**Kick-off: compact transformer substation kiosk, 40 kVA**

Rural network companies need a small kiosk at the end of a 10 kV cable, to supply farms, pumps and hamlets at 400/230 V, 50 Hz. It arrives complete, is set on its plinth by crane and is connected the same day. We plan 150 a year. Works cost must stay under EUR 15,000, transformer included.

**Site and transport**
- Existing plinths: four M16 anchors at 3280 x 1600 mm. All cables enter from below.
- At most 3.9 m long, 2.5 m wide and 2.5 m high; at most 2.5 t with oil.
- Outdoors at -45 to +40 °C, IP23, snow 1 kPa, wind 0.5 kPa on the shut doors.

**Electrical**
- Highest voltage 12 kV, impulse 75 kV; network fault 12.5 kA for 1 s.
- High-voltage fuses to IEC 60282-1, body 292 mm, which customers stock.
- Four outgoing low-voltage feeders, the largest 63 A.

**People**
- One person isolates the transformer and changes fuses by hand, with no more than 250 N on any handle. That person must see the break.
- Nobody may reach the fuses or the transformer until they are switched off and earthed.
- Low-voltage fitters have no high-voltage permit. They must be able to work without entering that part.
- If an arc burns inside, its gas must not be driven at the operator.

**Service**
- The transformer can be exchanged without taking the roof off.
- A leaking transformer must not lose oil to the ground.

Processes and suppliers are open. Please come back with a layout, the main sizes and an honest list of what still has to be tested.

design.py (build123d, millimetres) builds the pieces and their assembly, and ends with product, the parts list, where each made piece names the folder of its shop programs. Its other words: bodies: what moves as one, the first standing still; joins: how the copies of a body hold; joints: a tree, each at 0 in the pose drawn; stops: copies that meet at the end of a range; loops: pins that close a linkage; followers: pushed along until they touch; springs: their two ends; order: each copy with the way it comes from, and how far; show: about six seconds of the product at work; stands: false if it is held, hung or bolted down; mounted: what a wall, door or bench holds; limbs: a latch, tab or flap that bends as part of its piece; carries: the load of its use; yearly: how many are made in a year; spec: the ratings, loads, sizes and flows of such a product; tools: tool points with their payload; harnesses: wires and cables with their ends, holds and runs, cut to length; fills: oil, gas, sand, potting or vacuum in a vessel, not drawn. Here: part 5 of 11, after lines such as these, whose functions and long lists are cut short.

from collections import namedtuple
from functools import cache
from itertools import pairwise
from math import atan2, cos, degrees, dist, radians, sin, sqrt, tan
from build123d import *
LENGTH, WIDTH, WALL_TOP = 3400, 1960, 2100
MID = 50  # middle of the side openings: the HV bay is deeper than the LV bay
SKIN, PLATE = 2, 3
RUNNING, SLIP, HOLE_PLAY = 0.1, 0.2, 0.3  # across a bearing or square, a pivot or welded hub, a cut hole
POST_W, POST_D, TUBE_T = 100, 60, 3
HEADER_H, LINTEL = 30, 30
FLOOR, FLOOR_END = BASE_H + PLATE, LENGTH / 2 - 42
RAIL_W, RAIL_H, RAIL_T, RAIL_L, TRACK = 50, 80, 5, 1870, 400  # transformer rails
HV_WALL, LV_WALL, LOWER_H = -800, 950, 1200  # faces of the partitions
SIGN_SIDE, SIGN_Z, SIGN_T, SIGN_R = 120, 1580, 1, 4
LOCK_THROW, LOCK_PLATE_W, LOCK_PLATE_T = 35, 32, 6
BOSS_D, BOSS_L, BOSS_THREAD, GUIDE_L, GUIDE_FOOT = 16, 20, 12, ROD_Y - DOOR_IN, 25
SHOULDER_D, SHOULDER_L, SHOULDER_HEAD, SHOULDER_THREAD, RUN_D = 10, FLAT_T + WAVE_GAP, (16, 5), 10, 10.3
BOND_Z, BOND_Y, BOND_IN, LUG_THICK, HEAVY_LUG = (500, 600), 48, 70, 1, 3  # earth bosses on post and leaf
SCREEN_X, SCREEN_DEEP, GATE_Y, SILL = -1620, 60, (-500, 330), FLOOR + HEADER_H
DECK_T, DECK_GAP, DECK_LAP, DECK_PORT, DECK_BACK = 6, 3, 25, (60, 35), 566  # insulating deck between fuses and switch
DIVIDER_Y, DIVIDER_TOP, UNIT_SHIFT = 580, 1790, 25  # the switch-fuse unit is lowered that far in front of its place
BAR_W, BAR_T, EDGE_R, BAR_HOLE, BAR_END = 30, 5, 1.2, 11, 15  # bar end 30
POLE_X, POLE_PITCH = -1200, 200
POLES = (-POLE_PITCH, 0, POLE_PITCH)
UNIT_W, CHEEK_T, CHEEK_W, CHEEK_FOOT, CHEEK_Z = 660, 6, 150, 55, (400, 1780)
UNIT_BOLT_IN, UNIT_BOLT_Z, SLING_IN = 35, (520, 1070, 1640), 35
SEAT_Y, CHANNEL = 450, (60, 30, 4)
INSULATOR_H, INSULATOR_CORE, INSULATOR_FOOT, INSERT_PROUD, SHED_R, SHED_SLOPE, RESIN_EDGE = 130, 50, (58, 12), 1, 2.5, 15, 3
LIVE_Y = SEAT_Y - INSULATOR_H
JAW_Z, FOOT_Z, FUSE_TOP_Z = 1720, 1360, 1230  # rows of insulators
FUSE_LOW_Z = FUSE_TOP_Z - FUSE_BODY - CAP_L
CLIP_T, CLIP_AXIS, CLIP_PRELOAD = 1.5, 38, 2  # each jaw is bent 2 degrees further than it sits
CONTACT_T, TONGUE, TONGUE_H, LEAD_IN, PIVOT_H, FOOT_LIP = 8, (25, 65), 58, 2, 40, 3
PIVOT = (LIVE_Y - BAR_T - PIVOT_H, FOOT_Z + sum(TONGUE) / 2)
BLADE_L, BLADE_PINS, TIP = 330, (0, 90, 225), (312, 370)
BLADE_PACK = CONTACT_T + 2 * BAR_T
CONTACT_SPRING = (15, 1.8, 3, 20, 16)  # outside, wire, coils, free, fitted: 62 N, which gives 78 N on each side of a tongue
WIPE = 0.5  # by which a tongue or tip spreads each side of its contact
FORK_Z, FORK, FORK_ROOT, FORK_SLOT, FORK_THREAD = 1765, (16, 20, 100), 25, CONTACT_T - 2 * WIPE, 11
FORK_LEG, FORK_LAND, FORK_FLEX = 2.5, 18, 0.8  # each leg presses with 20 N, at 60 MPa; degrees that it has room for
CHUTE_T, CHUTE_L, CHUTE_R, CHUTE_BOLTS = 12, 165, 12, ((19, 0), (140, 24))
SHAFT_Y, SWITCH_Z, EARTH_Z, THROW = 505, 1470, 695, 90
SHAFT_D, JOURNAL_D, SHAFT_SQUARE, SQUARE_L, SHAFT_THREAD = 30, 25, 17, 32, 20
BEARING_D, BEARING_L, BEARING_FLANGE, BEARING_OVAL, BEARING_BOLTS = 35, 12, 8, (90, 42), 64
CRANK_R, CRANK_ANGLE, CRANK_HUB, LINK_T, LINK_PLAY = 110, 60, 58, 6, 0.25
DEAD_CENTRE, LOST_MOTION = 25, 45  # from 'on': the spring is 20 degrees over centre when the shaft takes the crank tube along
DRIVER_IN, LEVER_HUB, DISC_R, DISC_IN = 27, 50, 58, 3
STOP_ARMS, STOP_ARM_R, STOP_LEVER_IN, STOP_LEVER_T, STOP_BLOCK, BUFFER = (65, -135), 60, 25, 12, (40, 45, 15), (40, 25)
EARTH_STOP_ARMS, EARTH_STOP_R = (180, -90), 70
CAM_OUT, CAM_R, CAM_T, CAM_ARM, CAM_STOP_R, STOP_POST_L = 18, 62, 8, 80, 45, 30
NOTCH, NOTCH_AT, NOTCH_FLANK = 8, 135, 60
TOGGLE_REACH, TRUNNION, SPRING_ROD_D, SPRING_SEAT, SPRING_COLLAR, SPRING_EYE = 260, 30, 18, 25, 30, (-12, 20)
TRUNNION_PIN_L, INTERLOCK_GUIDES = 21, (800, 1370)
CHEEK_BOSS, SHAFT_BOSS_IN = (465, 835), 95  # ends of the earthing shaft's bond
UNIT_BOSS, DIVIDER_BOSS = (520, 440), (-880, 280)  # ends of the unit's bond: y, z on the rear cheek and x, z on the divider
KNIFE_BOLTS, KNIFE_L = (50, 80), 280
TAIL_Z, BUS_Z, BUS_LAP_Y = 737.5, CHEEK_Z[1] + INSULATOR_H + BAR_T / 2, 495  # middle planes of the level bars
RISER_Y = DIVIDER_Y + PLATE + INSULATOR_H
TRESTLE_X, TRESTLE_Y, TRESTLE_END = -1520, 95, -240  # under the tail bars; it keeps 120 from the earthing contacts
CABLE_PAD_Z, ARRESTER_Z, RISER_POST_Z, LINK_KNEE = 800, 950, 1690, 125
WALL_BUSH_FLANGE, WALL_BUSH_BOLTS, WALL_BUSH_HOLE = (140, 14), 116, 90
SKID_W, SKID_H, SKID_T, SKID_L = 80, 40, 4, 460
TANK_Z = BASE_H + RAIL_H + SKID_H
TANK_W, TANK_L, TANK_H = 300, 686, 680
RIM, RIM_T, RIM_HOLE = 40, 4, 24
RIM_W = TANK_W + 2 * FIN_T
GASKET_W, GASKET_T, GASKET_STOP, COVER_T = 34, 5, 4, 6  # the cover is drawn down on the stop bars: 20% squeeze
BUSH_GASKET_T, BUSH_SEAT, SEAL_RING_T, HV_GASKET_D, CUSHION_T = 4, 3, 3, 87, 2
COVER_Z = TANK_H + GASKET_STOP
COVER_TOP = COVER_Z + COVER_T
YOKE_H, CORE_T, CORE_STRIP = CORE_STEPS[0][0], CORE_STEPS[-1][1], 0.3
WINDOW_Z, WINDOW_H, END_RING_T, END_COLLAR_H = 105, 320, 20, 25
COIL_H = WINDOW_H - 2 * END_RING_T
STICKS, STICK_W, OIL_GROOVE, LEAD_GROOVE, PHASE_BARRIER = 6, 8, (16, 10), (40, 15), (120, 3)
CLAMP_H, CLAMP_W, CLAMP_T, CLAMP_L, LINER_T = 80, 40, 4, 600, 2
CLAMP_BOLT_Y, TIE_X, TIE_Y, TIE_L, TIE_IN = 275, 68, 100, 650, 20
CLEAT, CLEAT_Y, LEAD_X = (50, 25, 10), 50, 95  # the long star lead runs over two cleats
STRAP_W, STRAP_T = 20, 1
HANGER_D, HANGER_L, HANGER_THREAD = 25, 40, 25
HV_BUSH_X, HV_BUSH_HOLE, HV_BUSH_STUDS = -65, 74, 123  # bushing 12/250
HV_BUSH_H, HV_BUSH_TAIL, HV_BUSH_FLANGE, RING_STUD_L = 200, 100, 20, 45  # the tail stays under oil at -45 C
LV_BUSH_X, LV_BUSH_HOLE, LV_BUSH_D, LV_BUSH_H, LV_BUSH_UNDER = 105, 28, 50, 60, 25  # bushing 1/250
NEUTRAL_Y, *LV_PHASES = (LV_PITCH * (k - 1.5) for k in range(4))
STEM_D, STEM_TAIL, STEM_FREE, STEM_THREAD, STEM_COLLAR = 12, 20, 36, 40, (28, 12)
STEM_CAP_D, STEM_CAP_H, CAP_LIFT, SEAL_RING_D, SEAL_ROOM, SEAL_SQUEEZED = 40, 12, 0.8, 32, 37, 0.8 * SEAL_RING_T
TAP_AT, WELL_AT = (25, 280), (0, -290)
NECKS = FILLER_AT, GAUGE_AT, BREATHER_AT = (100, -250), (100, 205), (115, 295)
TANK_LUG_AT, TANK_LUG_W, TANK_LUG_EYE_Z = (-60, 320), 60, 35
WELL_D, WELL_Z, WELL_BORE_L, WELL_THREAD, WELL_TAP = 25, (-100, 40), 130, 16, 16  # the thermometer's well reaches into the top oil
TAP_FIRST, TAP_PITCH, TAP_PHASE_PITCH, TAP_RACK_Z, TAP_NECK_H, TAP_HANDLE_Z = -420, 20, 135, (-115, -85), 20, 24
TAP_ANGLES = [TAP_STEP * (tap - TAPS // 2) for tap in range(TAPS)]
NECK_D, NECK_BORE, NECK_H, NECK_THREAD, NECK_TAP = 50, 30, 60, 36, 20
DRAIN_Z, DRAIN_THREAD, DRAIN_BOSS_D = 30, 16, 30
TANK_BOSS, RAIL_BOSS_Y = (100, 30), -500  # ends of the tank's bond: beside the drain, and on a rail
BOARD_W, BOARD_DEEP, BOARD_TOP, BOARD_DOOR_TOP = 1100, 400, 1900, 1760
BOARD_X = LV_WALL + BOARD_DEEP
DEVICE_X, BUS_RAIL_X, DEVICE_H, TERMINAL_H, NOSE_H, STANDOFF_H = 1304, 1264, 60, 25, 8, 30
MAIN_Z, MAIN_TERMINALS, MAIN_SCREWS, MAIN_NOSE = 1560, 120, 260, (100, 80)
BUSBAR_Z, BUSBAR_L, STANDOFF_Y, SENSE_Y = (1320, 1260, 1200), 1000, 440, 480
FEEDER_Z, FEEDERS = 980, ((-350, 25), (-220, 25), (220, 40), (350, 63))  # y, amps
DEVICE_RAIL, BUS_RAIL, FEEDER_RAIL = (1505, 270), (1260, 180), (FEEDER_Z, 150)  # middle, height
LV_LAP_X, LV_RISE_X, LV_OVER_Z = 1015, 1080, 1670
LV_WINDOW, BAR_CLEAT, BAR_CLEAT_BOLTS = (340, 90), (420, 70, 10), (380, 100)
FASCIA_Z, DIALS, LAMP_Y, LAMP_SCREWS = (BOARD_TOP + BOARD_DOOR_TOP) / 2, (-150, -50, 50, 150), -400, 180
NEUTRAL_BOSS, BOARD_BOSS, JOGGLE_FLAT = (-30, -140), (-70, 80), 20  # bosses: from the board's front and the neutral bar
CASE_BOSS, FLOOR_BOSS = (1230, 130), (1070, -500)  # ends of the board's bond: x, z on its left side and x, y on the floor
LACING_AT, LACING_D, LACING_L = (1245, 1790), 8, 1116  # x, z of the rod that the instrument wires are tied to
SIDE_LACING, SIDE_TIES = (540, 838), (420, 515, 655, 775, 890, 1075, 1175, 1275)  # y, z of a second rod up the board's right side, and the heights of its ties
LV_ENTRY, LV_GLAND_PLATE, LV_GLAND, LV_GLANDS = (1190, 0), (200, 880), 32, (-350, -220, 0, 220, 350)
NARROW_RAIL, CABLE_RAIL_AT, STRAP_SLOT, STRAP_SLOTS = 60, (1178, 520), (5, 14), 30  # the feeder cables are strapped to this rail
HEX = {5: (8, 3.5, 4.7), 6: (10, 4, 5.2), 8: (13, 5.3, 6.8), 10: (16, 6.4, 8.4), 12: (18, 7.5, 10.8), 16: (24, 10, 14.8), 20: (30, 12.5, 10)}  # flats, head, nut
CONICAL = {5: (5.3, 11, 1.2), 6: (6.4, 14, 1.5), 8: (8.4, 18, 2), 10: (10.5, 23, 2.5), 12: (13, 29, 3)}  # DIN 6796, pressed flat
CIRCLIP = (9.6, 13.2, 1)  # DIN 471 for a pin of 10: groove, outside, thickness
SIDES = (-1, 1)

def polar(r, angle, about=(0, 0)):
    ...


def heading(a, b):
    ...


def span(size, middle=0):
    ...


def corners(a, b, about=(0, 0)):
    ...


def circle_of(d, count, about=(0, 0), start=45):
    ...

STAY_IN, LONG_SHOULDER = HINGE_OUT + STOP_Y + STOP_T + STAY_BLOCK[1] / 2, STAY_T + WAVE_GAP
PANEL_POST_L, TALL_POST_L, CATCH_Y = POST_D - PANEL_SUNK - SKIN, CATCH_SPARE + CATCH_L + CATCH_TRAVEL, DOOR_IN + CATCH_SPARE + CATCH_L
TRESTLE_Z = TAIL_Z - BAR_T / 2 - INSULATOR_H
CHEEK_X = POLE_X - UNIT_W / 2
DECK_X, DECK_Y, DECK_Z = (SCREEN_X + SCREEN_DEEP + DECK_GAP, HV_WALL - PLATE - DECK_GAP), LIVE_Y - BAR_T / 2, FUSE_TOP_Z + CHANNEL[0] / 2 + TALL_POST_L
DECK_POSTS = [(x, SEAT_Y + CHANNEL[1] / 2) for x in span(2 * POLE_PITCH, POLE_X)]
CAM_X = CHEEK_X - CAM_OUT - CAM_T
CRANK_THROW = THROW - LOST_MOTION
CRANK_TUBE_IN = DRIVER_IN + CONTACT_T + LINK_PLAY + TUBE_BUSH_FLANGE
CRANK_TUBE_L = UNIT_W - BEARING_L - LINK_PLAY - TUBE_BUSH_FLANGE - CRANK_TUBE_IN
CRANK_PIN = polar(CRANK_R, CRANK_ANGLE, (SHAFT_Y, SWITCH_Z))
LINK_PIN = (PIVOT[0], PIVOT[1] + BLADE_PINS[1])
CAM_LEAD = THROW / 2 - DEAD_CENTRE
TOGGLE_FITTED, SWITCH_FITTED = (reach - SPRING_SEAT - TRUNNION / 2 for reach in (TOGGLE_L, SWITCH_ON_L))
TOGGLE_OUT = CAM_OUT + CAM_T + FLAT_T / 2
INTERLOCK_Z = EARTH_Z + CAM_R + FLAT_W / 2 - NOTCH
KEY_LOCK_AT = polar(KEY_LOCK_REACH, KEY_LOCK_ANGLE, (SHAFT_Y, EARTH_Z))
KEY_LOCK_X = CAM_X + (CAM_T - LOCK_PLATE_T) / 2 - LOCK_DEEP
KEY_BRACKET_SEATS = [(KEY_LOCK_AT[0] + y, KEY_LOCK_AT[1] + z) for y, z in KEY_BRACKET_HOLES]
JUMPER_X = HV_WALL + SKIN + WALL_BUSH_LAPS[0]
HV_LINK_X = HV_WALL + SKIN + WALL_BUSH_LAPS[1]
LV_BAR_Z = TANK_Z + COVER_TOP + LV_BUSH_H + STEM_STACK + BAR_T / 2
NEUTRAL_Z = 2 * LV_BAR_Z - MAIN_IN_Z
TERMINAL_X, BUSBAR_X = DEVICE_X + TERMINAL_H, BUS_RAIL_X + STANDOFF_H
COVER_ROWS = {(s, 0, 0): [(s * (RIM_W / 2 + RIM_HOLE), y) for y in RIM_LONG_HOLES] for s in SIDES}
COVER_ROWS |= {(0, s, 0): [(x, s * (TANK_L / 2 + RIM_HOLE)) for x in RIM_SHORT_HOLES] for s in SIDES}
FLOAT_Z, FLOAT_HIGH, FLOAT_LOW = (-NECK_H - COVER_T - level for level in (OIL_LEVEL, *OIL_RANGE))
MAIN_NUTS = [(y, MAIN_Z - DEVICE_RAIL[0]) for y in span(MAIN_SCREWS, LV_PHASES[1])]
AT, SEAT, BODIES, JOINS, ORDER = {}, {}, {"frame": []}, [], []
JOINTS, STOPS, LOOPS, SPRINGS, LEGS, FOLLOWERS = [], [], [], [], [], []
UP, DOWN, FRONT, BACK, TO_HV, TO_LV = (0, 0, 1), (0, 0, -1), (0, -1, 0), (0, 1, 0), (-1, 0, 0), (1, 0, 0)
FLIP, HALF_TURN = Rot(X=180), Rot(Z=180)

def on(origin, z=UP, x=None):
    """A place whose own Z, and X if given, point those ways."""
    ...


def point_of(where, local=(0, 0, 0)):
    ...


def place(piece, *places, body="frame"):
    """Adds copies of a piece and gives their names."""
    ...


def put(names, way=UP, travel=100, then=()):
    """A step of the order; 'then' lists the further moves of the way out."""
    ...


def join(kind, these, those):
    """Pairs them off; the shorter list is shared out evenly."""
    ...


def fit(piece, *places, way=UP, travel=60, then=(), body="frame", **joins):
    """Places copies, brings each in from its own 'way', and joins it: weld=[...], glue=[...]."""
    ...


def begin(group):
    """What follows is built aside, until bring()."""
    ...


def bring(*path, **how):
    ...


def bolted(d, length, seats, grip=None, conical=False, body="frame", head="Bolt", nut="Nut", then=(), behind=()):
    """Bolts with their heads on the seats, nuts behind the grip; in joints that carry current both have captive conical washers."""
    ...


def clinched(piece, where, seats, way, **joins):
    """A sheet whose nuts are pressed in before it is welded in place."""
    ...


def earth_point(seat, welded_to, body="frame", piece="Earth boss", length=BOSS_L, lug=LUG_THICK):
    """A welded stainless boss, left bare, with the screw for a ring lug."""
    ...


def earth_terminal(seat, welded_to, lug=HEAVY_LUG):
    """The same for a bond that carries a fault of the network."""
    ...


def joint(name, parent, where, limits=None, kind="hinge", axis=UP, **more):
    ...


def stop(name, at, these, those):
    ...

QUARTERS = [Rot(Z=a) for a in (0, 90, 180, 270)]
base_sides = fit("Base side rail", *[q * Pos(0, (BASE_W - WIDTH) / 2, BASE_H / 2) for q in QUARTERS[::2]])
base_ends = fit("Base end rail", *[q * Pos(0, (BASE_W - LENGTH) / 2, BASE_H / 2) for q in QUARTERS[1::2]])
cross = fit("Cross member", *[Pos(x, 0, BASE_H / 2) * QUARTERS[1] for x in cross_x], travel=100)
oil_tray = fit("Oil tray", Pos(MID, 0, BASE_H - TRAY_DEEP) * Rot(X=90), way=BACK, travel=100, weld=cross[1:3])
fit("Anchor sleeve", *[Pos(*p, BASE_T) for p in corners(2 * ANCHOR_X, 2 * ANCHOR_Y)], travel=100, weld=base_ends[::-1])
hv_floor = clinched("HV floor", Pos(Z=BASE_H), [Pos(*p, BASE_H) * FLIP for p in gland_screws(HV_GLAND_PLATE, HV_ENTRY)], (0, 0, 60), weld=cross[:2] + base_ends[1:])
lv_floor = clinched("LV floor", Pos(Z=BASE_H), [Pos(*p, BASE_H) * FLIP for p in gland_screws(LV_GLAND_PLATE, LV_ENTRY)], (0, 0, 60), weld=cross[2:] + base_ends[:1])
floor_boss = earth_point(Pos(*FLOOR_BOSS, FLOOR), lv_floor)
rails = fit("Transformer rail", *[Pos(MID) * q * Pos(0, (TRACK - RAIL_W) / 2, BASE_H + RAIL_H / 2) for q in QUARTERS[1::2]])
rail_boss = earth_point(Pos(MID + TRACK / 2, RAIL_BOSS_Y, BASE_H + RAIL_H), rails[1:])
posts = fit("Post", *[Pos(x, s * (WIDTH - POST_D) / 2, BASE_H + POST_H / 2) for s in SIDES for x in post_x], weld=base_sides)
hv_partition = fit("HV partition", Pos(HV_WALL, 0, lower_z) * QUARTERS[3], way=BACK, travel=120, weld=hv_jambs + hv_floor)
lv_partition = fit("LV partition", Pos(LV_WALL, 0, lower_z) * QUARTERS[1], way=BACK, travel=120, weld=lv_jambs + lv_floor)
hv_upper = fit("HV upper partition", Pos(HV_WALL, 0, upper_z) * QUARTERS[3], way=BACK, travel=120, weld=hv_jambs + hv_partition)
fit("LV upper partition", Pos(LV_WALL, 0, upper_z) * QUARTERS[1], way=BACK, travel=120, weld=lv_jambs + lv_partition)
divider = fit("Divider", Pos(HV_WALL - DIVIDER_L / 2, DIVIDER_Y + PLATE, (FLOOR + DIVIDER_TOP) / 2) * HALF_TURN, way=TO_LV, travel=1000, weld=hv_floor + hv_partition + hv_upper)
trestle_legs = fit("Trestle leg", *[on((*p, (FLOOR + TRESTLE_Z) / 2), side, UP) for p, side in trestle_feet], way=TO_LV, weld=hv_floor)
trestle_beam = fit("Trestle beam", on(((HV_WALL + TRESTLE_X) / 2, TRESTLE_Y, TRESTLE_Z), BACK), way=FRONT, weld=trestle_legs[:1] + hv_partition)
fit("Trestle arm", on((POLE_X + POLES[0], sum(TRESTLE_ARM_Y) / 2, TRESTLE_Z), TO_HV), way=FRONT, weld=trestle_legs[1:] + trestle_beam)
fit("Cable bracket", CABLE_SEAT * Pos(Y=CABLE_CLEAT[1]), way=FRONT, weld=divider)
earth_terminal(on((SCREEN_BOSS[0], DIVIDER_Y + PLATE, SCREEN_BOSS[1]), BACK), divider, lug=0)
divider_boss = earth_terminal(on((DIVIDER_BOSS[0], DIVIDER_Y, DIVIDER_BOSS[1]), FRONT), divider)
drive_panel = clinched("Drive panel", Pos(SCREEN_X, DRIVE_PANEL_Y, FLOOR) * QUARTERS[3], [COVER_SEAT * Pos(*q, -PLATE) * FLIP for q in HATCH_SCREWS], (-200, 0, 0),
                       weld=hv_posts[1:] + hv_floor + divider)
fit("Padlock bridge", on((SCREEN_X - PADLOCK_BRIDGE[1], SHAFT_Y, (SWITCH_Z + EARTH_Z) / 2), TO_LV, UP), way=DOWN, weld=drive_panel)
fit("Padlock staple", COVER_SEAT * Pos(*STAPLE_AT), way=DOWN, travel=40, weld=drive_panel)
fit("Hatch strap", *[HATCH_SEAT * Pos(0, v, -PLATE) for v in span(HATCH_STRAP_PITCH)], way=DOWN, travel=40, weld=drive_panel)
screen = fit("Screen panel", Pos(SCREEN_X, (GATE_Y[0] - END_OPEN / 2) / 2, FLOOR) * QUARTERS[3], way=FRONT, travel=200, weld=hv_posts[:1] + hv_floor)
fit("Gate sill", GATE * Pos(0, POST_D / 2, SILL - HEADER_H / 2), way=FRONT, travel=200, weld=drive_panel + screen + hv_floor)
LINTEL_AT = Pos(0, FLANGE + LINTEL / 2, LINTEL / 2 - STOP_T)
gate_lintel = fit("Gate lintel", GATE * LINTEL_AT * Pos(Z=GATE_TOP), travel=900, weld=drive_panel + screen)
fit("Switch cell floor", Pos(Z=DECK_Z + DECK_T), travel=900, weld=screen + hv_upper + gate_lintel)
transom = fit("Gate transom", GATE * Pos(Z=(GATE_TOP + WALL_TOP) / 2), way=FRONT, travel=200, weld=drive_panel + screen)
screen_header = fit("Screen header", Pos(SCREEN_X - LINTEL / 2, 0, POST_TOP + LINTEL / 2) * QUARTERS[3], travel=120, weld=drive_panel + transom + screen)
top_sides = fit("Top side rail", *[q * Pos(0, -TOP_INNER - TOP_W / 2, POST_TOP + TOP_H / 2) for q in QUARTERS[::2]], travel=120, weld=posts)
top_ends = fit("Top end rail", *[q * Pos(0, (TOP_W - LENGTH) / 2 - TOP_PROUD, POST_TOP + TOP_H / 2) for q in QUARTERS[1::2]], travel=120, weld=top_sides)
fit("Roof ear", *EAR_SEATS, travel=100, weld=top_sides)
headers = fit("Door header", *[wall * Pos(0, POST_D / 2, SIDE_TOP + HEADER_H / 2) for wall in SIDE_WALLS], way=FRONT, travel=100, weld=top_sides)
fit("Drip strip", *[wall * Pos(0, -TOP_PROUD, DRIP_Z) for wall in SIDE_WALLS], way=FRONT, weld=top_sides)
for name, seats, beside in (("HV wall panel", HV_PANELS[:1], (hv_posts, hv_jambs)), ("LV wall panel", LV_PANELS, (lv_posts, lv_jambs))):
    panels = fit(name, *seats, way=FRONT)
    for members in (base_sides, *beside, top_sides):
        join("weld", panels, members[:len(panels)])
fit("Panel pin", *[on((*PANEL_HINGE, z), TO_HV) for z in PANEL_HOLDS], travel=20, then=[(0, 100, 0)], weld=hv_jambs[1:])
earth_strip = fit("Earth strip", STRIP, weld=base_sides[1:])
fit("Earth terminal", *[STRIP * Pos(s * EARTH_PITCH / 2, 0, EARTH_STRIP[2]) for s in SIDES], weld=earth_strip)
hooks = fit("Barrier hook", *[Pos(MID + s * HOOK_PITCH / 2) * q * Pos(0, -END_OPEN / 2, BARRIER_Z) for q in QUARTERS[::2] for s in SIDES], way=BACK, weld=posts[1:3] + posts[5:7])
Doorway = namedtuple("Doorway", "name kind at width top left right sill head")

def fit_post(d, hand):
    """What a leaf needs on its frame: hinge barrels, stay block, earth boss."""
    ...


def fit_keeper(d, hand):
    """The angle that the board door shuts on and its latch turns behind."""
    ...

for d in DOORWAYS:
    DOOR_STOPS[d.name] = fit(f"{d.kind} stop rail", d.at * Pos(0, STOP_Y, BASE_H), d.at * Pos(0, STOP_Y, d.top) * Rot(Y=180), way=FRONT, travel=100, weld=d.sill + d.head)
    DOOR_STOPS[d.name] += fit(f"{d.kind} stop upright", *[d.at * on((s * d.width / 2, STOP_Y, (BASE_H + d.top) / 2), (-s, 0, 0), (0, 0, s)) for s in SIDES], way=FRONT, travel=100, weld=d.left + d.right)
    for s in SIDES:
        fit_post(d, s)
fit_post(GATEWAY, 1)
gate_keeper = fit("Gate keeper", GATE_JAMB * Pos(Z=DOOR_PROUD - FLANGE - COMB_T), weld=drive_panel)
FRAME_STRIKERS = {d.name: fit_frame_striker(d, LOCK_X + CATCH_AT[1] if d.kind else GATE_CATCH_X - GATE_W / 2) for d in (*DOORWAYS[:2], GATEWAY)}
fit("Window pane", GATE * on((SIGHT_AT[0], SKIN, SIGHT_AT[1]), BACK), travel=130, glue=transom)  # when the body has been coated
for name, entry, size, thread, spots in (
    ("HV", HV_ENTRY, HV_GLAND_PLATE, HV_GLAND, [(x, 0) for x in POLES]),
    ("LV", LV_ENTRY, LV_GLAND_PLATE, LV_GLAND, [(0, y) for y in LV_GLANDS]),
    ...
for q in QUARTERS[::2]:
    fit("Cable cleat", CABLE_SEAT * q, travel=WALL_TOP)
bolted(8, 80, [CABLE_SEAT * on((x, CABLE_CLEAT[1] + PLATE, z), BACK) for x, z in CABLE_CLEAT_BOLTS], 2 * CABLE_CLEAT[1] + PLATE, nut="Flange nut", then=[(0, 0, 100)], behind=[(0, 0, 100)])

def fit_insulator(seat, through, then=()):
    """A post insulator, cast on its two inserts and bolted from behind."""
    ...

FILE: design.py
def across(x, y, z, turned=0):
    """A place on an axis along the shafts; its own X lies that many degrees from +y toward +z."""
    return on((x, y, z), TO_LV) * Rot(Z=turned)


PHASES = [(p, POLE_X + x) for p, x in zip("ABC", POLES)]
ROWS = (JAW_Z, FOOT_Z, FUSE_TOP_Z, FUSE_LOW_Z)
SHAFTS = (("switch drive", SWITCH_Z, 1), ("earthing switch", EARTH_Z, -1))
SWITCHED_OFF = {"switch drive": LOST_MOTION, "switch": CRANK_THROW}
EARTHED = SWITCHED_OFF | {"earthing switch": -THROW}
CONTACT_Y = LIVE_Y - BAR_T
for _, x in PHASES:
    fit_insulator(on((x, DIVIDER_Y + PLATE, RISER_POST_Z), BACK), PLATE)
TAIL_POSTS = [Pos(x, TRESTLE_Y, TRESTLE_Z) for _, x in PHASES[:2]]
CORNER_POST = Pos(POLE_X + POLES[0], POLES[0], TRESTLE_Z)
for seat in (*TAIL_POSTS, CORNER_POST):
    fit_insulator(seat, CHANNEL[2], then=[(0, 80, 0), (-600, 0, 0)])
fit("Surge arrester", *[on((x, DIVIDER_Y + PLATE, ARRESTER_Z), BACK) for _, x in PHASES])
bolted(10, 20, [on((x, DIVIDER_Y, ARRESTER_Z), FRONT) for _, x in PHASES], then=[(0, -50, 0)])
for p, y in zip("ABC", POLES):
    seat = on((HV_WALL + SKIN, y, TAIL_Z), TO_LV)
    begin(f"wall bushing {p}")
    fit("Wall bushing", seat, travel=350, overmould=fit("Bushing bar", Pos(JUMPER_X, y, TAIL_Z - BAR_T / 2)))
    bring((250, 0, 0))
    bolted(8, 25, [seat * Pos(*q, -SKIN) * FLIP for q in circle_of(WALL_BUSH_BOLTS, 3, start=90)], SKIN + WALL_BUSH_FLANGE[1], nut="Flange nut", then=[(-200, 0, 0)], behind=[(200, 0, 0)])
begin("switch-fuse unit")
front_cheek = fit("Front cheek", Pos(CHEEK_X, DIVIDER_Y, CHEEK_Z[0]))
channels = fit("Insulator channel", *[Pos(POLE_X, SEAT_Y, z) for z in ROWS], Pos(POLE_X, BUS_LAP_Y, CHEEK_Z[1]) * Rot(X=-90), way=FRONT, travel=100, weld=front_cheek)
rear_cheek = fit("Rear cheek", Pos(CHEEK_X + UNIT_W, DIVIDER_Y, CHEEK_Z[0]), way=TO_LV, travel=100, weld=channels)
fit("Stop post", on((CHEEK_X, *polar(CAM_STOP_R, -THROW / 2, (SHAFT_Y, SWITCH_Z))), TO_HV), weld=front_cheek)
STOP_LEVER = across(CHEEK_X + UNIT_W - CHEEK_T - STOP_LEVER_IN, SHAFT_Y, SWITCH_Z)
SHUT_STOP = STOP_LEVER * Rot(Z=STOP_ARMS[0]) * on((STOP_ARM_R, -BAR_W / 2, 0), BACK)
OPEN_STOP = STOP_LEVER * Rot(Z=STOP_ARMS[1] + CRANK_THROW) * on((STOP_ARM_R, BAR_W / 2 + BUFFER[1], 0), FRONT, TO_HV)
crank_stops = fit("Stop block", SHUT_STOP, OPEN_STOP, way=BACK, weld=rear_cheek)[:1]
EARTH_LEVER = Pos(Z=EARTH_Z - SWITCH_Z) * STOP_LEVER
EARTH_STOPS = [EARTH_LEVER * on((BAR_W / 2 + BUFFER[1], s * EARTH_STOP_R, 0), TO_HV) for s in SIDES]
fit("Stop block", *EARTH_STOPS, way=BACK, weld=rear_cheek)
unit_boss = earth_terminal(on((CHEEK_X + UNIT_W - CHEEK_T, *UNIT_BOSS), TO_HV), rear_cheek)
fit("Interlock post", *[on((CHEEK_X, SHAFT_Y, z), TO_HV) for z in INTERLOCK_GUIDES], weld=front_cheek)
cheek_boss = earth_point(on((CHEEK_X + CHEEK_T, *CHEEK_BOSS), TO_LV), front_cheek)
fit("Deck post", *[Pos(*p, DECK_Z - TALL_POST_L) for p in DECK_POSTS], way=FRONT, weld=channels[2:3])
open_buffer, *earth_buffers = fit("Buffer", OPEN_STOP, *EARTH_STOPS, travel=15, then=[(-60, 0, 0)])
crank_stops.append(open_buffer)
for z in ROWS:
    for _, x in PHASES:
        fit_insulator(on((x, SEAT_Y, z), FRONT), CHANNEL[2])
for _, x in PHASES:
    fit_insulator(Pos(x, BUS_LAP_Y, CHEEK_Z[1]), CHANNEL[2])
CRANK_X = LINK_T / 2 + LINK_PLAY

def fit_snap_drive(shaft):
    """To open, the hand only takes the spring over centre; the driver then flies free and strikes the crank tube.
    To shut, the hand brings the blades halfway to their jaws, and the spring throws them home."""
    seat = across(CHEEK_X + DRIVER_IN, SHAFT_Y, SWITCH_Z, THROW / 2)
    striker = fit("Stop post", seat * Pos(CAM_STOP_R, 0, CONTACT_T), body="switch drive", weld=fit("Switch driver", seat, travel=UNIT_W, body="switch drive", weld=shaft))
    front = across(CHEEK_X + CRANK_TUBE_IN, SHAFT_Y, SWITCH_Z)
    rear = front * Pos(Z=CRANK_TUBE_L)
    begin("crank tube")
    crank_tube = fit("Crank tube", front, body="switch")
    driven = fit("Notched disc", front * Pos(Z=DISC_IN) * Rot(Z=THROW / 2), way=DOWN, body="switch", weld=crank_tube)
    for _, x in PHASES:
        fit("Switch crank", across(x + CRANK_X, SHAFT_Y, SWITCH_Z, CRANK_ANGLE), travel=UNIT_W, body="switch", weld=crank_tube)
    stop_lever = fit("Stop lever", STOP_LEVER * Pos(Z=-STOP_LEVER_T / 2), body="switch", weld=crank_tube)
    fit("Tube bush", front, rear * FLIP, way=DOWN, body="switch", press=crank_tube)
    bring((UNIT_W, 0, 0))
    joint("switch", "frame", front, (0, CRANK_THROW), after={"switch drive": LOST_MOTION})
    joint("switch drive", "switch", front, (0, LOST_MOTION), after={"switch": 0})
    for end in (0, 1):
        stop("switch", end * CRANK_THROW, stop_lever, crank_stops[end:])
        stop("switch drive", end * LOST_MOTION, striker, driven)


for name, z, s in SHAFTS:
    begin(f"{name} shaft")
    shaft = fit("Switch shaft", across(CHEEK_X - CAM_OUT, SHAFT_Y, z), body=name)
    if s > 0:
        fit_snap_drive(shaft)
    else:
        for _, x in PHASES:
            fit("Knife lug", across(x - CONTACT_T / 2, SHAFT_Y, z, -90), travel=UNIT_W, body=name, weld=shaft)
        earth_lever = fit("Earthing stop lever", EARTH_LEVER * Pos(Z=-STOP_LEVER_T / 2), body=name, weld=shaft)
        shaft_boss = earth_point(on((CHEEK_X + SHAFT_BOSS_IN, SHAFT_Y - SHAFT_D / 2, z), FRONT), shaft, name)
    bring((0, -400, 0))
    ends = (across(CHEEK_X, SHAFT_Y, z), across(CHEEK_X + UNIT_W, SHAFT_Y, z) * FLIP)
    fit("Shaft bearing", *ends, way=DOWN, travel=80)
    bolted(6, 16, [end * Pos(0, k * BEARING_BOLTS / 2, -BEARING_FLANGE) * FLIP for end in ends for k in SIDES])
cams = []
for (name, z, s), kind, lead, fitted in zip(SHAFTS, ("Switch", "Toggle"), (CAM_LEAD, 0), (SWITCH_FITTED, TOGGLE_FITTED)):
    pin, pivot, x = polar(CAM_ARM, s * THROW / 2 + lead, (SHAFT_Y, z)), (SHAFT_Y, z + s * TOGGLE_REACH), CHEEK_X - TOGGLE_OUT
    lean, rod, swivel = heading(pin, pivot), f"{name} spring rod", f"{name} trunnion"
    along = on((x, *pin), (0, *polar(1, lean)))
    cams += fit(f"{kind} cam", across(CAM_X, SHAFT_Y, z, s * THROW / 2), way=DOWN, body=name)
    begin(f"{name} toggle")
    fit("Spring rod", along, body=rod)
    spring = fit(f"{kind} spring", along * Pos(Z=SPRING_SEAT), travel=TOGGLE_REACH, body=rod)
    fit("Spring trunnion", across(CHEEK_X, *pivot, lean), way=TO_LV, travel=100, body=swivel)
    bring((-100, 0, 0))
    fit("Shoulder screw", on((CAM_X - SHOULDER_L, *pin), TO_HV), travel=20, body=name)
    fit("Flange nut M12", across(CHEEK_X + CHEEK_T + LINK_PLAY, *pivot), travel=25, then=[(0, 0, -80), (0, -250, 0)], body=swivel)
    joint(swivel, "frame", across(CHEEK_X, *pivot))
    joint(rod, swivel, along * Pos(Z=dist(pin, pivot)), kind="slide")
    LOOPS.append({"between": [rod, name], "at": [x, *pin], "axis": TO_LV})
    SPRINGS.append({"copy": spring[0], "from": [rod, point_of(along, (0, 0, SPRING_SEAT))], "to": [swivel, point_of(along, (0, 0, SPRING_SEAT + fitted))]})
joint("earthing switch", "frame", across(CAM_X, SHAFT_Y, EARTH_Z), (-THROW, 0), after=SWITCHED_OFF)
for end, buffer in zip((0, -THROW), earth_buffers):
    stop("earthing switch", end, earth_lever, [buffer])
INTERLOCK = on((CHEEK_X - BOSS_L, SHAFT_Y, INTERLOCK_Z), TO_HV, UP)
interlock = fit("Interlock bar", INTERLOCK, body="interlock")
fit("Long shoulder screw", *[on((CHEEK_X - BOSS_L - LONG_SHOULDER, SHAFT_Y, z), TO_HV) for z in INTERLOCK_GUIDES], travel=25)
joint("interlock", "frame", INTERLOCK, (0, NOTCH + HOLE_PLAY), "slide", TO_LV)
FOLLOWERS.append({"joint": "interlock", "between": interlock + cams[1:], "toward": -1})
fit("Rear deck plate", Pos(Z=DECK_Z), way=FRONT, travel=300)
bolted(8, 16, [Pos(*p, DECK_Z + DECK_T) for p in DECK_POSTS], then=[(0, 150, 0)])
FORKS = {}
for p, x in PHASES:
    begin(f"top bar {p}")
    fit("Top bar", Pos(x, LIVE_Y, JAW_Z))
    FORKS[p] = fit("Arcing fork", on((x, CONTACT_Y, FORK_Z), FRONT))[0]
    bolted(6, 16, [on((x, LIVE_Y, FORK_Z), BACK)], conical=True)
    bring((0, -200, 0))
fit("Middle bar", *[on((x, LIVE_Y, FUSE_TOP_Z), FRONT, UP) for _, x in PHASES])
for p, x in PHASES:
    fit(f"Tail bar {p}", Pos(x, LIVE_Y, FUSE_LOW_Z), way=FRONT)
jaws = [on((x, CONTACT_Y, JAW_Z), FRONT, TO_HV) for _, x in PHASES]
feet = [on((x, CONTACT_Y, FOOT_Z), FRONT) for _, x in PHASES]
earth_jaws = [on((x, POLE_PITCH, TAIL_Z - BAR_T / 2), DOWN, TO_HV) for _, x in PHASES]
fit("Contact block", *jaws)
fit("Pivot block", *feet)
bolted(10, 30, [seat * Pos(Z=CONTACT_T) for seat in jaws + feet], conical=True)  # drawn tight once the shut blades have lined them up
clip_seats = [on((x, CONTACT_Y, z), FRONT) for _, x in PHASES for z in ROWS[2:]]
clips = fit("Fuse clip", *clip_seats)
bolted(10, 25, [seat * Pos(Z=CLIP_T) for seat in clip_seats], conical=True)
chutes = [on((x, CONTACT_Y, FORK_Z), TO_HV, FRONT) for _, x in PHASES]
fit("Arc chute left", *chutes, travel=30)
fit("Arc chute right", *chutes, way=DOWN, travel=30)
bolted(5, 30, [c * Pos(*p, CHUTE_T) for c in chutes for p in CHUTE_BOLTS], 2 * CHUTE_T)


def fit_blade_pins(pole, radii, body):
    """Pins whose springs squeeze the twin blades onto the tongues."""
    seats = [pole * Pos(r, 0, BLADE_PACK / 2) for r in radii]
    fit("Contact spring", *seats, travel=40, body=body)
    pins = fit("Blade pin", *[s * Pos(Z=CONTACT_SPRING[-1]) for s in seats], body=body)
    fit("Circlip", *[s * Pos(Z=-BLADE_PACK - CIRCLIP[2]) for s in seats], way=DOWN, travel=30, body=body, snap=pins)


for p, x in PHASES:
    blade, link, pole = f"blade {p}", f"link {p}", across(x, *PIVOT, 90)
    begin(blade)
    tip = fit("Arcing tip", pole, body=blade)
    fit("Switch blade", pole * FLIP * Pos(Z=CONTACT_T / 2), body=blade, solder=tip)  # silver brazed by torch
    fit("Switch blade", pole * Pos(Z=CONTACT_T / 2), body=blade)  # floats on the pins, so that the springs alone set the contact force
    bring((0, 0, -FORK[1] - 1), (0, -250, 0))
    fit("Insulating link", across(x - LINK_T / 2, *CRANK_PIN, heading(CRANK_PIN, LINK_PIN)), way=TO_LV, travel=400, body=link)
    fit("Crank screw", on((x - CRANK_X, *CRANK_PIN), TO_HV), travel=30, body="switch")
    fit_blade_pins(pole, BLADE_PINS, blade)
    joint(blade, "frame", pole)
    joint(link, "switch", across(x, *CRANK_PIN))
    LOOPS.append({"between": [link, blade], "at": [x, *LINK_PIN], "axis": TO_LV})
    for s, side in zip(SIDES, ("left", "right")):  # the tip springs both legs of its fork aside as it passes
        leg, root = f"fork {p} {side} leg", FORK_ROOT + FORK[0] / 2
        LEGS.append({"name": leg, "of": FORKS[p], "box": [[min(0, s * FORK[0]), -FORK[1], root], [max(0, s * FORK[0]), FORK[1], FORK[2] + 1]],
                     "at": point_of(SEAT[FORKS[p]], (s * (FORK[0] - FORK_LEG) / 2, 0, root)), "axis": [0, 0, s], "range": [0, FORK_FLEX]})
        FOLLOWERS.append({"joint": leg, "between": [leg, *tip], "toward": -1})
    knife = across(x, SHAFT_Y, EARTH_Z, -90)
    fit("Earthing blade", knife * Pos(Z=CONTACT_T / 2), knife * FLIP * Pos(Z=CONTACT_T / 2), travel=30, body="earthing switch")
    bolted(8, 30, [knife * Pos(r, 0, BLADE_PACK / 2) for r in KNIFE_BOLTS], BLADE_PACK, body="earthing switch")
    fit("Blade spacer", knife * Pos(BLADE_PINS[-1], 0, WIPE - CONTACT_T / 2), way=FRONT, body="earthing switch")
    fit_blade_pins(knife, BLADE_PINS[-1:], "earthing switch")
KEY_LOCK = on((KEY_LOCK_X, *KEY_LOCK_AT), TO_HV, FRONT)
begin("key lock")
key_bracket = fit("Key lock bracket", Pos(KEY_LOCK_X, *KEY_LOCK_AT))
key_housing = fit("Trap lock housing", KEY_LOCK)
fit("Thin nut M20", KEY_LOCK * FLIP * Pos(Z=CHEEK_T))
bring((-100, 0, 0))
bolted(6, 12, [on((CHEEK_X - CHEEK_T, *p), TO_HV) for p in KEY_BRACKET_SEATS])
bring((0, -UNIT_SHIFT, 0), (0, 0, 1800))
bolted(10, 20, [on((POLE_X + s * (UNIT_W / 2 - UNIT_BOLT_IN), DIVIDER_Y - CHEEK_T, z), FRONT) for s in SIDES for z in UNIT_BOLT_Z], CHEEK_T + PLATE, then=[(0, -300, 0)])

# ---------------------------------------------------------------- HV bars and fuses
BETWEEN_POLES = [(-POLE_PITCH / 2, 0, 0), (0, -80, 0)]
risers = fit("Cable riser", *[Pos(x, RISER_Y, CABLE_PAD_Z) for _, x in PHASES], travel=1400)
bolted(10, 25, [on((x, RISER_Y + BAR_T, RISER_POST_Z), BACK) for _, x in PHASES], conical=True)
fit("Earthing ball", *[on((x, RISER_Y + BAR_T, ARRESTER_Z), BACK) for _, x in PHASES], travel=25)
bolted(10, 30, [Pos(x, BUS_LAP_Y, BUS_Z + 1.5 * BAR_T) for _, x in PHASES], conical=True)
for (p, x), y, jaw in zip(PHASES, POLES, earth_jaws):
    fit(f"Jumper bar {p}", Pos(x, y, TAIL_Z + BAR_T / 2), travel=60, then=[(0, -100, 0)])
    fit("Contact block", jaw, travel=40, then=BETWEEN_POLES)
    shared = y == POLE_PITCH  # the nearest pole's jumper shares the earthing contact's bolt
    bolted(10, 35, [jaw * Pos(Z=CONTACT_T)], CONTACT_T + BAR_T * (2 if shared else 1), conical=True, then=BETWEEN_POLES, behind=BETWEEN_POLES)
    bolted(10, 25, [Pos(u, y, TAIL_Z + 1.5 * BAR_T) for u in ((JUMPER_X, x) if p == "B" else (JUMPER_X,))], 2 * BAR_T, conical=True, behind=[(0, -100, 0)])
bolted(10, 25, [seat * Pos(Z=INSULATOR_H + BAR_T) for seat in TAIL_POSTS], conical=True)
bolted(10, 30, [CORNER_POST * Pos(Z=INSULATOR_H + 2 * BAR_T)], conical=True)
fuses = fit("HV fuse", *[Pos(x, CONTACT_Y - CLIP_AXIS, (FUSE_TOP_Z + FUSE_LOW_Z) / 2) for _, x in PHASES], way=FRONT, travel=100, snap=clips)

# ---------------------------------------------------------------- Transformer
TANK = Pos(MID, 0, TANK_Z)
COVER = TANK * Pos(Z=COVER_TOP)
begin("transformer")
shell = fit("Tank shell", TANK)
fin_walls = fit("Finned wall", *[TANK * q * Pos(-TANK_L / 2, TANK_W / 2) for q in QUARTERS[1::2]], way=BACK, weld=shell)
long_rims = fit("Long tank rim", *[TANK * q * Pos(0, RIM_W / 2, TANK_H) * Rot(Y=180) for q in QUARTERS[1::2]], way=DOWN, weld=fin_walls)
short_rims = fit("Short tank rim", *[TANK * q * Pos(0, TANK_L / 2, TANK_H) * Rot(Y=180) for q in QUARTERS[::2]], way=DOWN, weld=shell)
for rim in short_rims:
    join("weld", long_rims, [rim])
for kind, rims in (("Long", long_rims), ("Short", short_rims)):
    fit(f"{kind} gasket stop", *[SEAT[rim] for rim in rims], way=DOWN, weld=rims)
fit("Tank skid", *[TANK * Pos(0, s * TRACK / 2, -SKID_H) * Rot(X=90) for s in SIDES], way=FRONT, weld=shell)
fit("Locating pin", *[TANK * q * Pos(TIE_X, TRACK / 2, PLATE) for q in QUARTERS[::2]], travel=TANK_H, weld=shell)
DRAIN = TANK * on((0, -TANK_L / 2, DRAIN_Z), FRONT)
fit("Drain boss", DRAIN, weld=shell)
tank_boss = earth_point(DRAIN * Pos(*TANK_BOSS), shell)
fit("Drain plug", DRAIN * Pos(Z=BOSS_L))
fit("Cover gasket", TANK * Pos(Z=TANK_H))
begin("cover with core and coils")
cover = fit("Tank cover", TANK * Pos(Z=COVER_Z))
fit("Cover neck", *[COVER * Pos(*p) for p in NECKS], weld=cover)
fit("Thermometer well", COVER * Pos(*WELL_AT), travel=150, weld=cover)
fit("Cover lug", *[COVER * q * Pos(*TANK_LUG_AT) for q in QUARTERS[::2]], weld=cover)
TIES = corners(2 * TIE_X, 2 * TIE_Y)
fit("Core hanger", *[TANK * Pos(*p, COVER_Z - HANGER_L) for p in TIES], way=DOWN, weld=cover)
HV_SEATS = [COVER * Pos(HV_BUSH_X, y, BUSH_SEAT) for y in POLES]
LV_SEATS = [COVER * Pos(LV_BUSH_X, y, BUSH_SEAT) for y in (NEUTRAL_Y, *LV_PHASES)]
RING_STUDS = [seat * Pos(*p) for seat in HV_SEATS for p in circle_of(HV_BUSH_STUDS, 4)]
fit("Bushing stud", *[s * Pos(Z=-BUSH_SEAT) * FLIP for s in RING_STUDS], way=DOWN, weld=cover)
fit("HV bushing gasket", *[s * Pos(Z=-BUSH_SEAT) for s in HV_SEATS])
fit("Flange cushion", *[s * Pos(Z=-BUSH_SEAT) for s in HV_SEATS])
hv_bushings = fit("HV bushing", *HV_SEATS, travel=150)
fit("Flange cushion", *[s * Pos(Z=HV_BUSH_FLANGE) for s in HV_SEATS], travel=HV_BUSH_H)
fit("Bushing clamp ring", *[s * Pos(Z=HV_BUSH_FLANGE + BUSH_SEAT) for s in HV_SEATS], travel=HV_BUSH_H)
fit("Nut M10", *[s * Pos(Z=HV_BUSH_FLANGE + BUSH_SEAT + COVER_T) for s in RING_STUDS], travel=20)
fit("LV bushing gasket", *[s * Pos(Z=-BUSH_SEAT) for s in LV_SEATS])
lv_bushings = fit("LV bushing", *LV_SEATS)
LV_TAILS = [s * Pos(Z=-BUSH_SEAT - COVER_T - CUSHION_T - LV_BUSH_UNDER) for s in LV_SEATS]
fit("Foot cushion", *[s * Pos(Z=LV_BUSH_UNDER) for s in LV_TAILS], way=DOWN)
fit("LV bushing foot", *LV_TAILS, way=DOWN)
STEM_SEATS = [s * Pos(Z=-HV_BUSH_TAIL - CUSHION_T) for s in HV_SEATS] + [s * Pos(Z=-CUSHION_T) for s in LV_TAILS]
fit("Collar cushion", *STEM_SEATS, way=DOWN)
hv_stems = fit("HV stem", *STEM_SEATS[:3], way=DOWN, travel=400)
lv_stems = fit("LV stem", *STEM_SEATS[3:], way=DOWN, travel=200)
collars = fit("Stem collar", *[SEAT[name] * FLIP for name in lv_stems + hv_stems], travel=30)
STEM_TOPS = [s * Pos(Z=HV_BUSH_H) for s in HV_SEATS] + [s * Pos(Z=LV_BUSH_H) for s in LV_SEATS]
fit("Stem seal", *STEM_TOPS)
fit("Stem cap", *STEM_TOPS)
fit("Brass nut M12", *[s * Pos(Z=STEM_CAP_H) for s in STEM_TOPS])
TAP = TANK * Pos(*TAP_AT, COVER_Z)
tap_changer = put(place("Tap changer", TAP) + place("Tap changer spindle", TAP, body="tap changer"), DOWN, 150)
fit("Tap dial", TAP * Pos(Z=COVER_T) * HALF_TURN)
fit("Thin nut M20", TAP * Pos(Z=COVER_T + SIGN_T))
fit("Tap handle", TAP * Pos(Z=TAP_HANDLE_Z) * HALF_TURN, body="tap changer")
bolted(5, 10, [TAP * Pos(Z=TAP_HANDLE_Z + LOCK_PLATE_T)], conical=True, body="tap changer")
joint("tap changer", "frame", TAP, (TAP_ANGLES[0], TAP_ANGLES[-1]), holds_by=tap_changer)
TIE_TOP, CLAMP_Z = COVER_Z - HANGER_L + TIE_IN, (WINDOW_Z - CLAMP_H / 2, WINDOW_Z + WINDOW_H + CLAMP_H / 2)
fit("Tie rod", *[TANK * Pos(*p, TIE_TOP) for p in TIES], way=DOWN)
fit("Nut M10", *[TANK * Pos(*p, COVER_Z - HANGER_L) * FLIP for p in TIES], travel=TIE_L)
CLAMP_TOP = TANK * Pos(Z=CLAMP_Z[1] + CLAMP_H / 2)
fit("Nut M10", *[CLAMP_TOP * Pos(*p, STRAP_T if p == TIES[0] else 0) for p in TIES], way=DOWN, travel=520)
begin("core and coils")
CORE = TANK * Pos(Z=WINDOW_Z)
lower_yoke = fit("Yoke", CORE * FLIP, way=DOWN)  # limbs and yokes are interleaved sheet by sheet and varnished
limbs = fit("Centre limb", CORE, travel=100, glue=lower_yoke) + fit("Outer limb", *[CORE * q * Pos(Y=POLE_PITCH) for q in QUARTERS[::2]], travel=100, glue=lower_yoke)


def clamp_yoke(z):
    seats = [TANK * q * Pos(0, CORE_T / 2 + LINER_T, z) for q in QUARTERS[1::2]]
    liners = fit("Clamp liner", *seats, way=BACK, travel=100)
    fit("Yoke clamp", *seats, way=BACK, travel=100, glue=liners)
    bolted(12, 120, [seats[1] * on((s * CLAMP_BOLT_Y, CLAMP_T, 0), BACK) for s in SIDES], CORE_T + 2 * (LINER_T + CLAMP_T))


clamp_yoke(CLAMP_Z[0])
LIMBS = [TANK * Pos(0, y, WINDOW_Z + END_RING_T) for y in POLES]  # the coils, their tubes, sticks and rings are varnished together
lower_rings = fit("Coil end ring", *[limb * FLIP for limb in LIMBS], way=DOWN, travel=450, glue=lower_yoke)
formers = fit("Coil former", *LIMBS, travel=450, glue=lower_rings)
lv_coils = fit("LV winding", *LIMBS, travel=450, glue=formers)
fit("Duct stick", *[limb * Rot(Z=360 * (k + 0.5) / STICKS) for limb in LIMBS for k in range(STICKS)], travel=450, glue=lv_coils)
tubes = fit("Barrier tube", *LIMBS, travel=450, glue=lower_rings)
fit("End collar", *LIMBS, travel=450, glue=tubes)
hv_coils = fit("HV winding", *[limb * Pos(Z=END_COLLAR_H) for limb in LIMBS], travel=450, glue=tubes)
fit("End collar", *[limb * Pos(Z=COIL_H - END_COLLAR_H) for limb in LIMBS], travel=150, glue=tubes)
fit("Coil end ring", *[limb * Pos(Z=COIL_H) for limb in LIMBS], travel=120, glue=formers)
fit("Phase barrier", *[CORE * Pos(Y=y) for y in span(POLE_PITCH)], way=TO_LV, travel=200, glue=lower_rings[1:2])
fit("Yoke", CORE * Pos(Z=WINDOW_H), travel=100, glue=limbs)
clamp_yoke(CLAMP_Z[1])
fit("Core earth strap", CLAMP_TOP * Pos(*TIES[0]) * HALF_TURN)
cleats = fit("Lead cleat", *[CLAMP_TOP * Pos(TIE_X, -s * CLEAT_Y) for s in SIDES])
bolted(8, 25, [SEAT[cleat] * Pos(Z=-CLAMP_T) * FLIP for cleat in cleats], CLEAT[2] + CLAMP_T, nut="Flange nut", then=[(60, 0, 0)])
lead_rail = fit("Lead rail", CLAMP_TOP * HALF_TURN)
bolted(8, 25, [CLAMP_TOP * Pos(-TIE_X, s * CLEAT_Y, -CLAMP_T) * FLIP for s in SIDES], CLEAT[2] + CLAMP_T, nut="Flange nut", then=[(-60, 0, 0)])
bring((0, 0, -550))
fit("Nut M10", *[TANK * Pos(*p, CLAMP_Z[0] - CLAMP_H / 2) * FLIP for p in TIES], travel=30)
bring((0, 0, 750))
BONDED_BOLT = COVER_ROWS[TO_LV][0]
fit("Cover earth strap", TANK * Pos(*BONDED_BOLT, TANK_H - RIM_T), way=TO_LV)
for out, row, strap in [(out, [p for p in row if p != BONDED_BOLT], 0) for out, row in COVER_ROWS.items()] + [(TO_LV, [BONDED_BOLT], STRAP_T)]:
    bolted(8, 25, [TANK * Pos(*p, TANK_H - RIM_T - strap) * FLIP for p in row], RIM_T + GASKET_STOP + COVER_T + 2 * strap, then=[[150 * v for v in out]])
GAUGE = COVER * Pos(*GAUGE_AT, NECK_H)
gauge = put(place("Oil gauge", GAUGE) + place("Oil gauge float", GAUGE * Pos(Z=FLOAT_Z), body="oil float"), travel=200)
joint("oil float", "frame", SEAT[gauge[1]], (FLOAT_LOW - FLOAT_Z, FLOAT_HIGH - FLOAT_Z), "slide", holds_by="load")
for end in (FLOAT_LOW, FLOAT_HIGH):
    stop("oil float", end - FLOAT_Z, gauge[1:], gauge)
fit("Relief valve", COVER * Pos(*FILLER_AT, NECK_H))
fit("Oil thermometer", COVER * Pos(*WELL_AT, WELL_Z[1]), travel=150)
fit("Breather", COVER * Pos(*BREATHER_AT, NECK_H))
bring((0, 0, 10), (0, WIDTH, 0))  # along its rails through the rear doorway, as when it is changed
for s in SIDES:
    bolted(12, 25, [TANK * Pos(s * TRACK / 2, y, SKID_T - SKID_H) for y in span(TRACK)], SKID_T + RAIL_T, then=[(100 * s, 0, 0), (0, 50, 0)], behind=[(100 * s, 0, 0), (0, 50, 0)])
fit("HV link bar", *[Pos(HV_LINK_X, y, TAIL_Z + BAR_T) for y in POLES], travel=450)
bolted(10, 25, [Pos(HV_LINK_X, y, TAIL_Z + 1.5 * BAR_T) for y in POLES], 2 * BAR_T, conical=True)
fit("LV link bar", *[Pos(LV_LAP_X, y, LV_BAR_Z - BAR_T / 2) * HALF_TURN for y in (NEUTRAL_Y, *LV_PHASES)], travel=32, then=[(950, 0, 0)])

TERMINALS = [s * Pos(Z=STEM_CAP_H + HEX[STEM_D][2] + BAR_T) for s in STEM_TOPS]
fit("Conical washer M12", *TERMINALS, travel=30)
fit("Brass nut M12", *[s * Pos(Z=CONICAL[12][2]) for s in TERMINALS], travel=30)
WINDOW = on((LV_WALL, 0, LV_BAR_Z), TO_LV)
for q in QUARTERS[::2]:
    fit("Bar cleat", WINDOW * q, way=BACK, travel=100)
bolted(8, 25, [WINDOW * Pos(*p, -SKIN) * FLIP for p in corners(*BAR_CLEAT_BOLTS)], BAR_CLEAT[2] + SKIN, nut="Flange nut", then=[(-60, 0, 0)])


# ---------------------------------------------------------------- LV board
def facing(y, z, x=DEVICE_X):
    """A seat on the board: X to the right and Y up, as the operator sees it."""
    return on((x, y, z), TO_LV)


def terminal_stud(d, length, seat):
    """A bolt that is made fast in a bar; a second nut clamps the ring lug, so the wire comes off from the front."""
    bolt, high = bolted(d, length, [seat * Pos(Z=-BAR_T) * FLIP], BAR_T, conical=True), CONICAL[d][2] + HEX[d][2]
    fit(f"Brass nut M{d}", seat * Pos(Z=high + LUG_THICK), travel=length)
    return {"on": bolt[0], "by": f"ring M{d}", "at": point_of(seat, (0, 0, high)), "row": TO_LV}


BOARD = Pos(BOARD_X) * QUARTERS[1]
begin("LV board")
board_left, board_right = (fit(name, Pos(LV_WALL + BOARD_DEEP / 2, s * BOARD_W / 2, (FLOOR + BOARD_TOP) / 2)) for name, s in (("Board side left", -1), ("Board side right", 1)))
board_sides = board_left + board_right
fit("Board sill", BOARD * Pos(0, POST_D / 2, SILL - HEADER_H / 2), way=FRONT, travel=100, weld=board_sides)
fit("Busbar rail", facing(0, BUS_RAIL[0], BUS_RAIL_X), travel=150, weld=board_sides)
device_rail = clinched("Device rail", facing(0, DEVICE_RAIL[0]), [facing(0, DEVICE_RAIL[0]) * Pos(*p, -PLATE) * FLIP for p in MAIN_NUTS], (100, 0, 0), weld=board_sides)
feeder_rail = fit("Feeder rail", facing(0, FEEDER_Z), travel=100, weld=board_sides)
neutral_rail = fit("Neutral rail", facing(0, NEUTRAL_Z), travel=100, weld=board_sides)
fit("Cable rail", facing(0, CABLE_RAIL_AT[1], CABLE_RAIL_AT[0]), travel=250, weld=board_sides)
side_bar = fit("Lacing bar", Pos(DEVICE_X + LACING_D / 2, *SIDE_LACING), way=TO_LV, weld=neutral_rail + feeder_rail + device_rail)
fascia = fit("Board fascia", BOARD * Pos(Z=FASCIA_Z), way=FRONT, weld=board_sides)
board_lintel = fit("Board lintel", BOARD * LINTEL_AT * Pos(Z=BOARD_DOOR_TOP), travel=200, weld=board_sides)
BOARDWAY = Doorway("board door", None, BOARD, BOARD_W, BOARD_DOOR_TOP, board_left, board_right, None, board_lintel)
fit_post(BOARDWAY, -1)
board_keeper = fit_keeper(BOARDWAY, 1)
neutral_boss = earth_point(on((BOARD_X + NEUTRAL_BOSS[0], -BOARD_W / 2, NEUTRAL_Z + NEUTRAL_BOSS[1]), BACK), board_left)
board_boss = earth_point(on((BOARD_X + BOARD_BOSS[0], BOARD_W / 2, NEUTRAL_Z + BOARD_BOSS[1]), FRONT), board_right)
case_boss = earth_point(on((CASE_BOSS[0], -BOARD_W / 2, CASE_BOSS[1]), BACK), board_left)
lacing_bar = fit("Lacing bar", on((LACING_AT[0], 0, LACING_AT[1]), BACK), travel=LACING_L + 50, weld=board_sides)
standoffs = [facing(s * STANDOFF_Y, z, x) for z, x in [(z, BUS_RAIL_X) for z in BUSBAR_Z] + [(NEUTRAL_Z, DEVICE_X)] for s in SIDES]
fit("Standoff", *standoffs)
bolted(8, 12, [s * Pos(Z=-PLATE) * FLIP for s in standoffs])
neutral_link = fit("LV riser", Pos(LV_LAP_X, NEUTRAL_Y, LV_BAR_Z) * FLIP, then=[(-450, 0, 0)])
NEUTRAL_X, BETWEEN_BUSBARS = DEVICE_X + STANDOFF_H + BAR_T, [(0, 0, -30)]
begin("neutral bar")
fit("Neutral bar", facing(0, NEUTRAL_Z, DEVICE_X + STANDOFF_H))
earthing_stud, neutral_stud = terminal_stud(8, 25, facing(-SENSE_Y, NEUTRAL_Z, NEUTRAL_X)), terminal_stud(6, 25, facing(SENSE_Y, NEUTRAL_Z, NEUTRAL_X))
bring((100, 0, 0))
phase_studs = []
for p, z in zip("ABC", BUSBAR_Z):
    begin(f"busbar {p}")
    fit(f"Busbar {p}", facing(0, z, BUSBAR_X))
    phase_studs.append(terminal_stud(6, 25, facing(SENSE_Y, z, BUSBAR_X + BAR_T)))
    bring((100, 0, 0))
bolted(8, 16, [s * Pos(Z=STANDOFF_H + BAR_T) for s in standoffs], conical=True)
bolted(10, 25, [facing(NEUTRAL_Y, NEUTRAL_Z, NEUTRAL_X)], 2 * BAR_T, conical=True, behind=[(0, 0, 60)])
bolted(8, 20, [facing(y, NEUTRAL_Z, NEUTRAL_X) for y in LV_GLANDS], BAR_T, conical=True, behind=[(0, 0, 60)])
MAIN = facing(LV_PHASES[1], MAIN_Z)
main_switch = put(place("Main switch", MAIN) + place("Main switch handle", MAIN * Pos(Z=DEVICE_H + NOSE_H), body="main switch"), TO_LV)
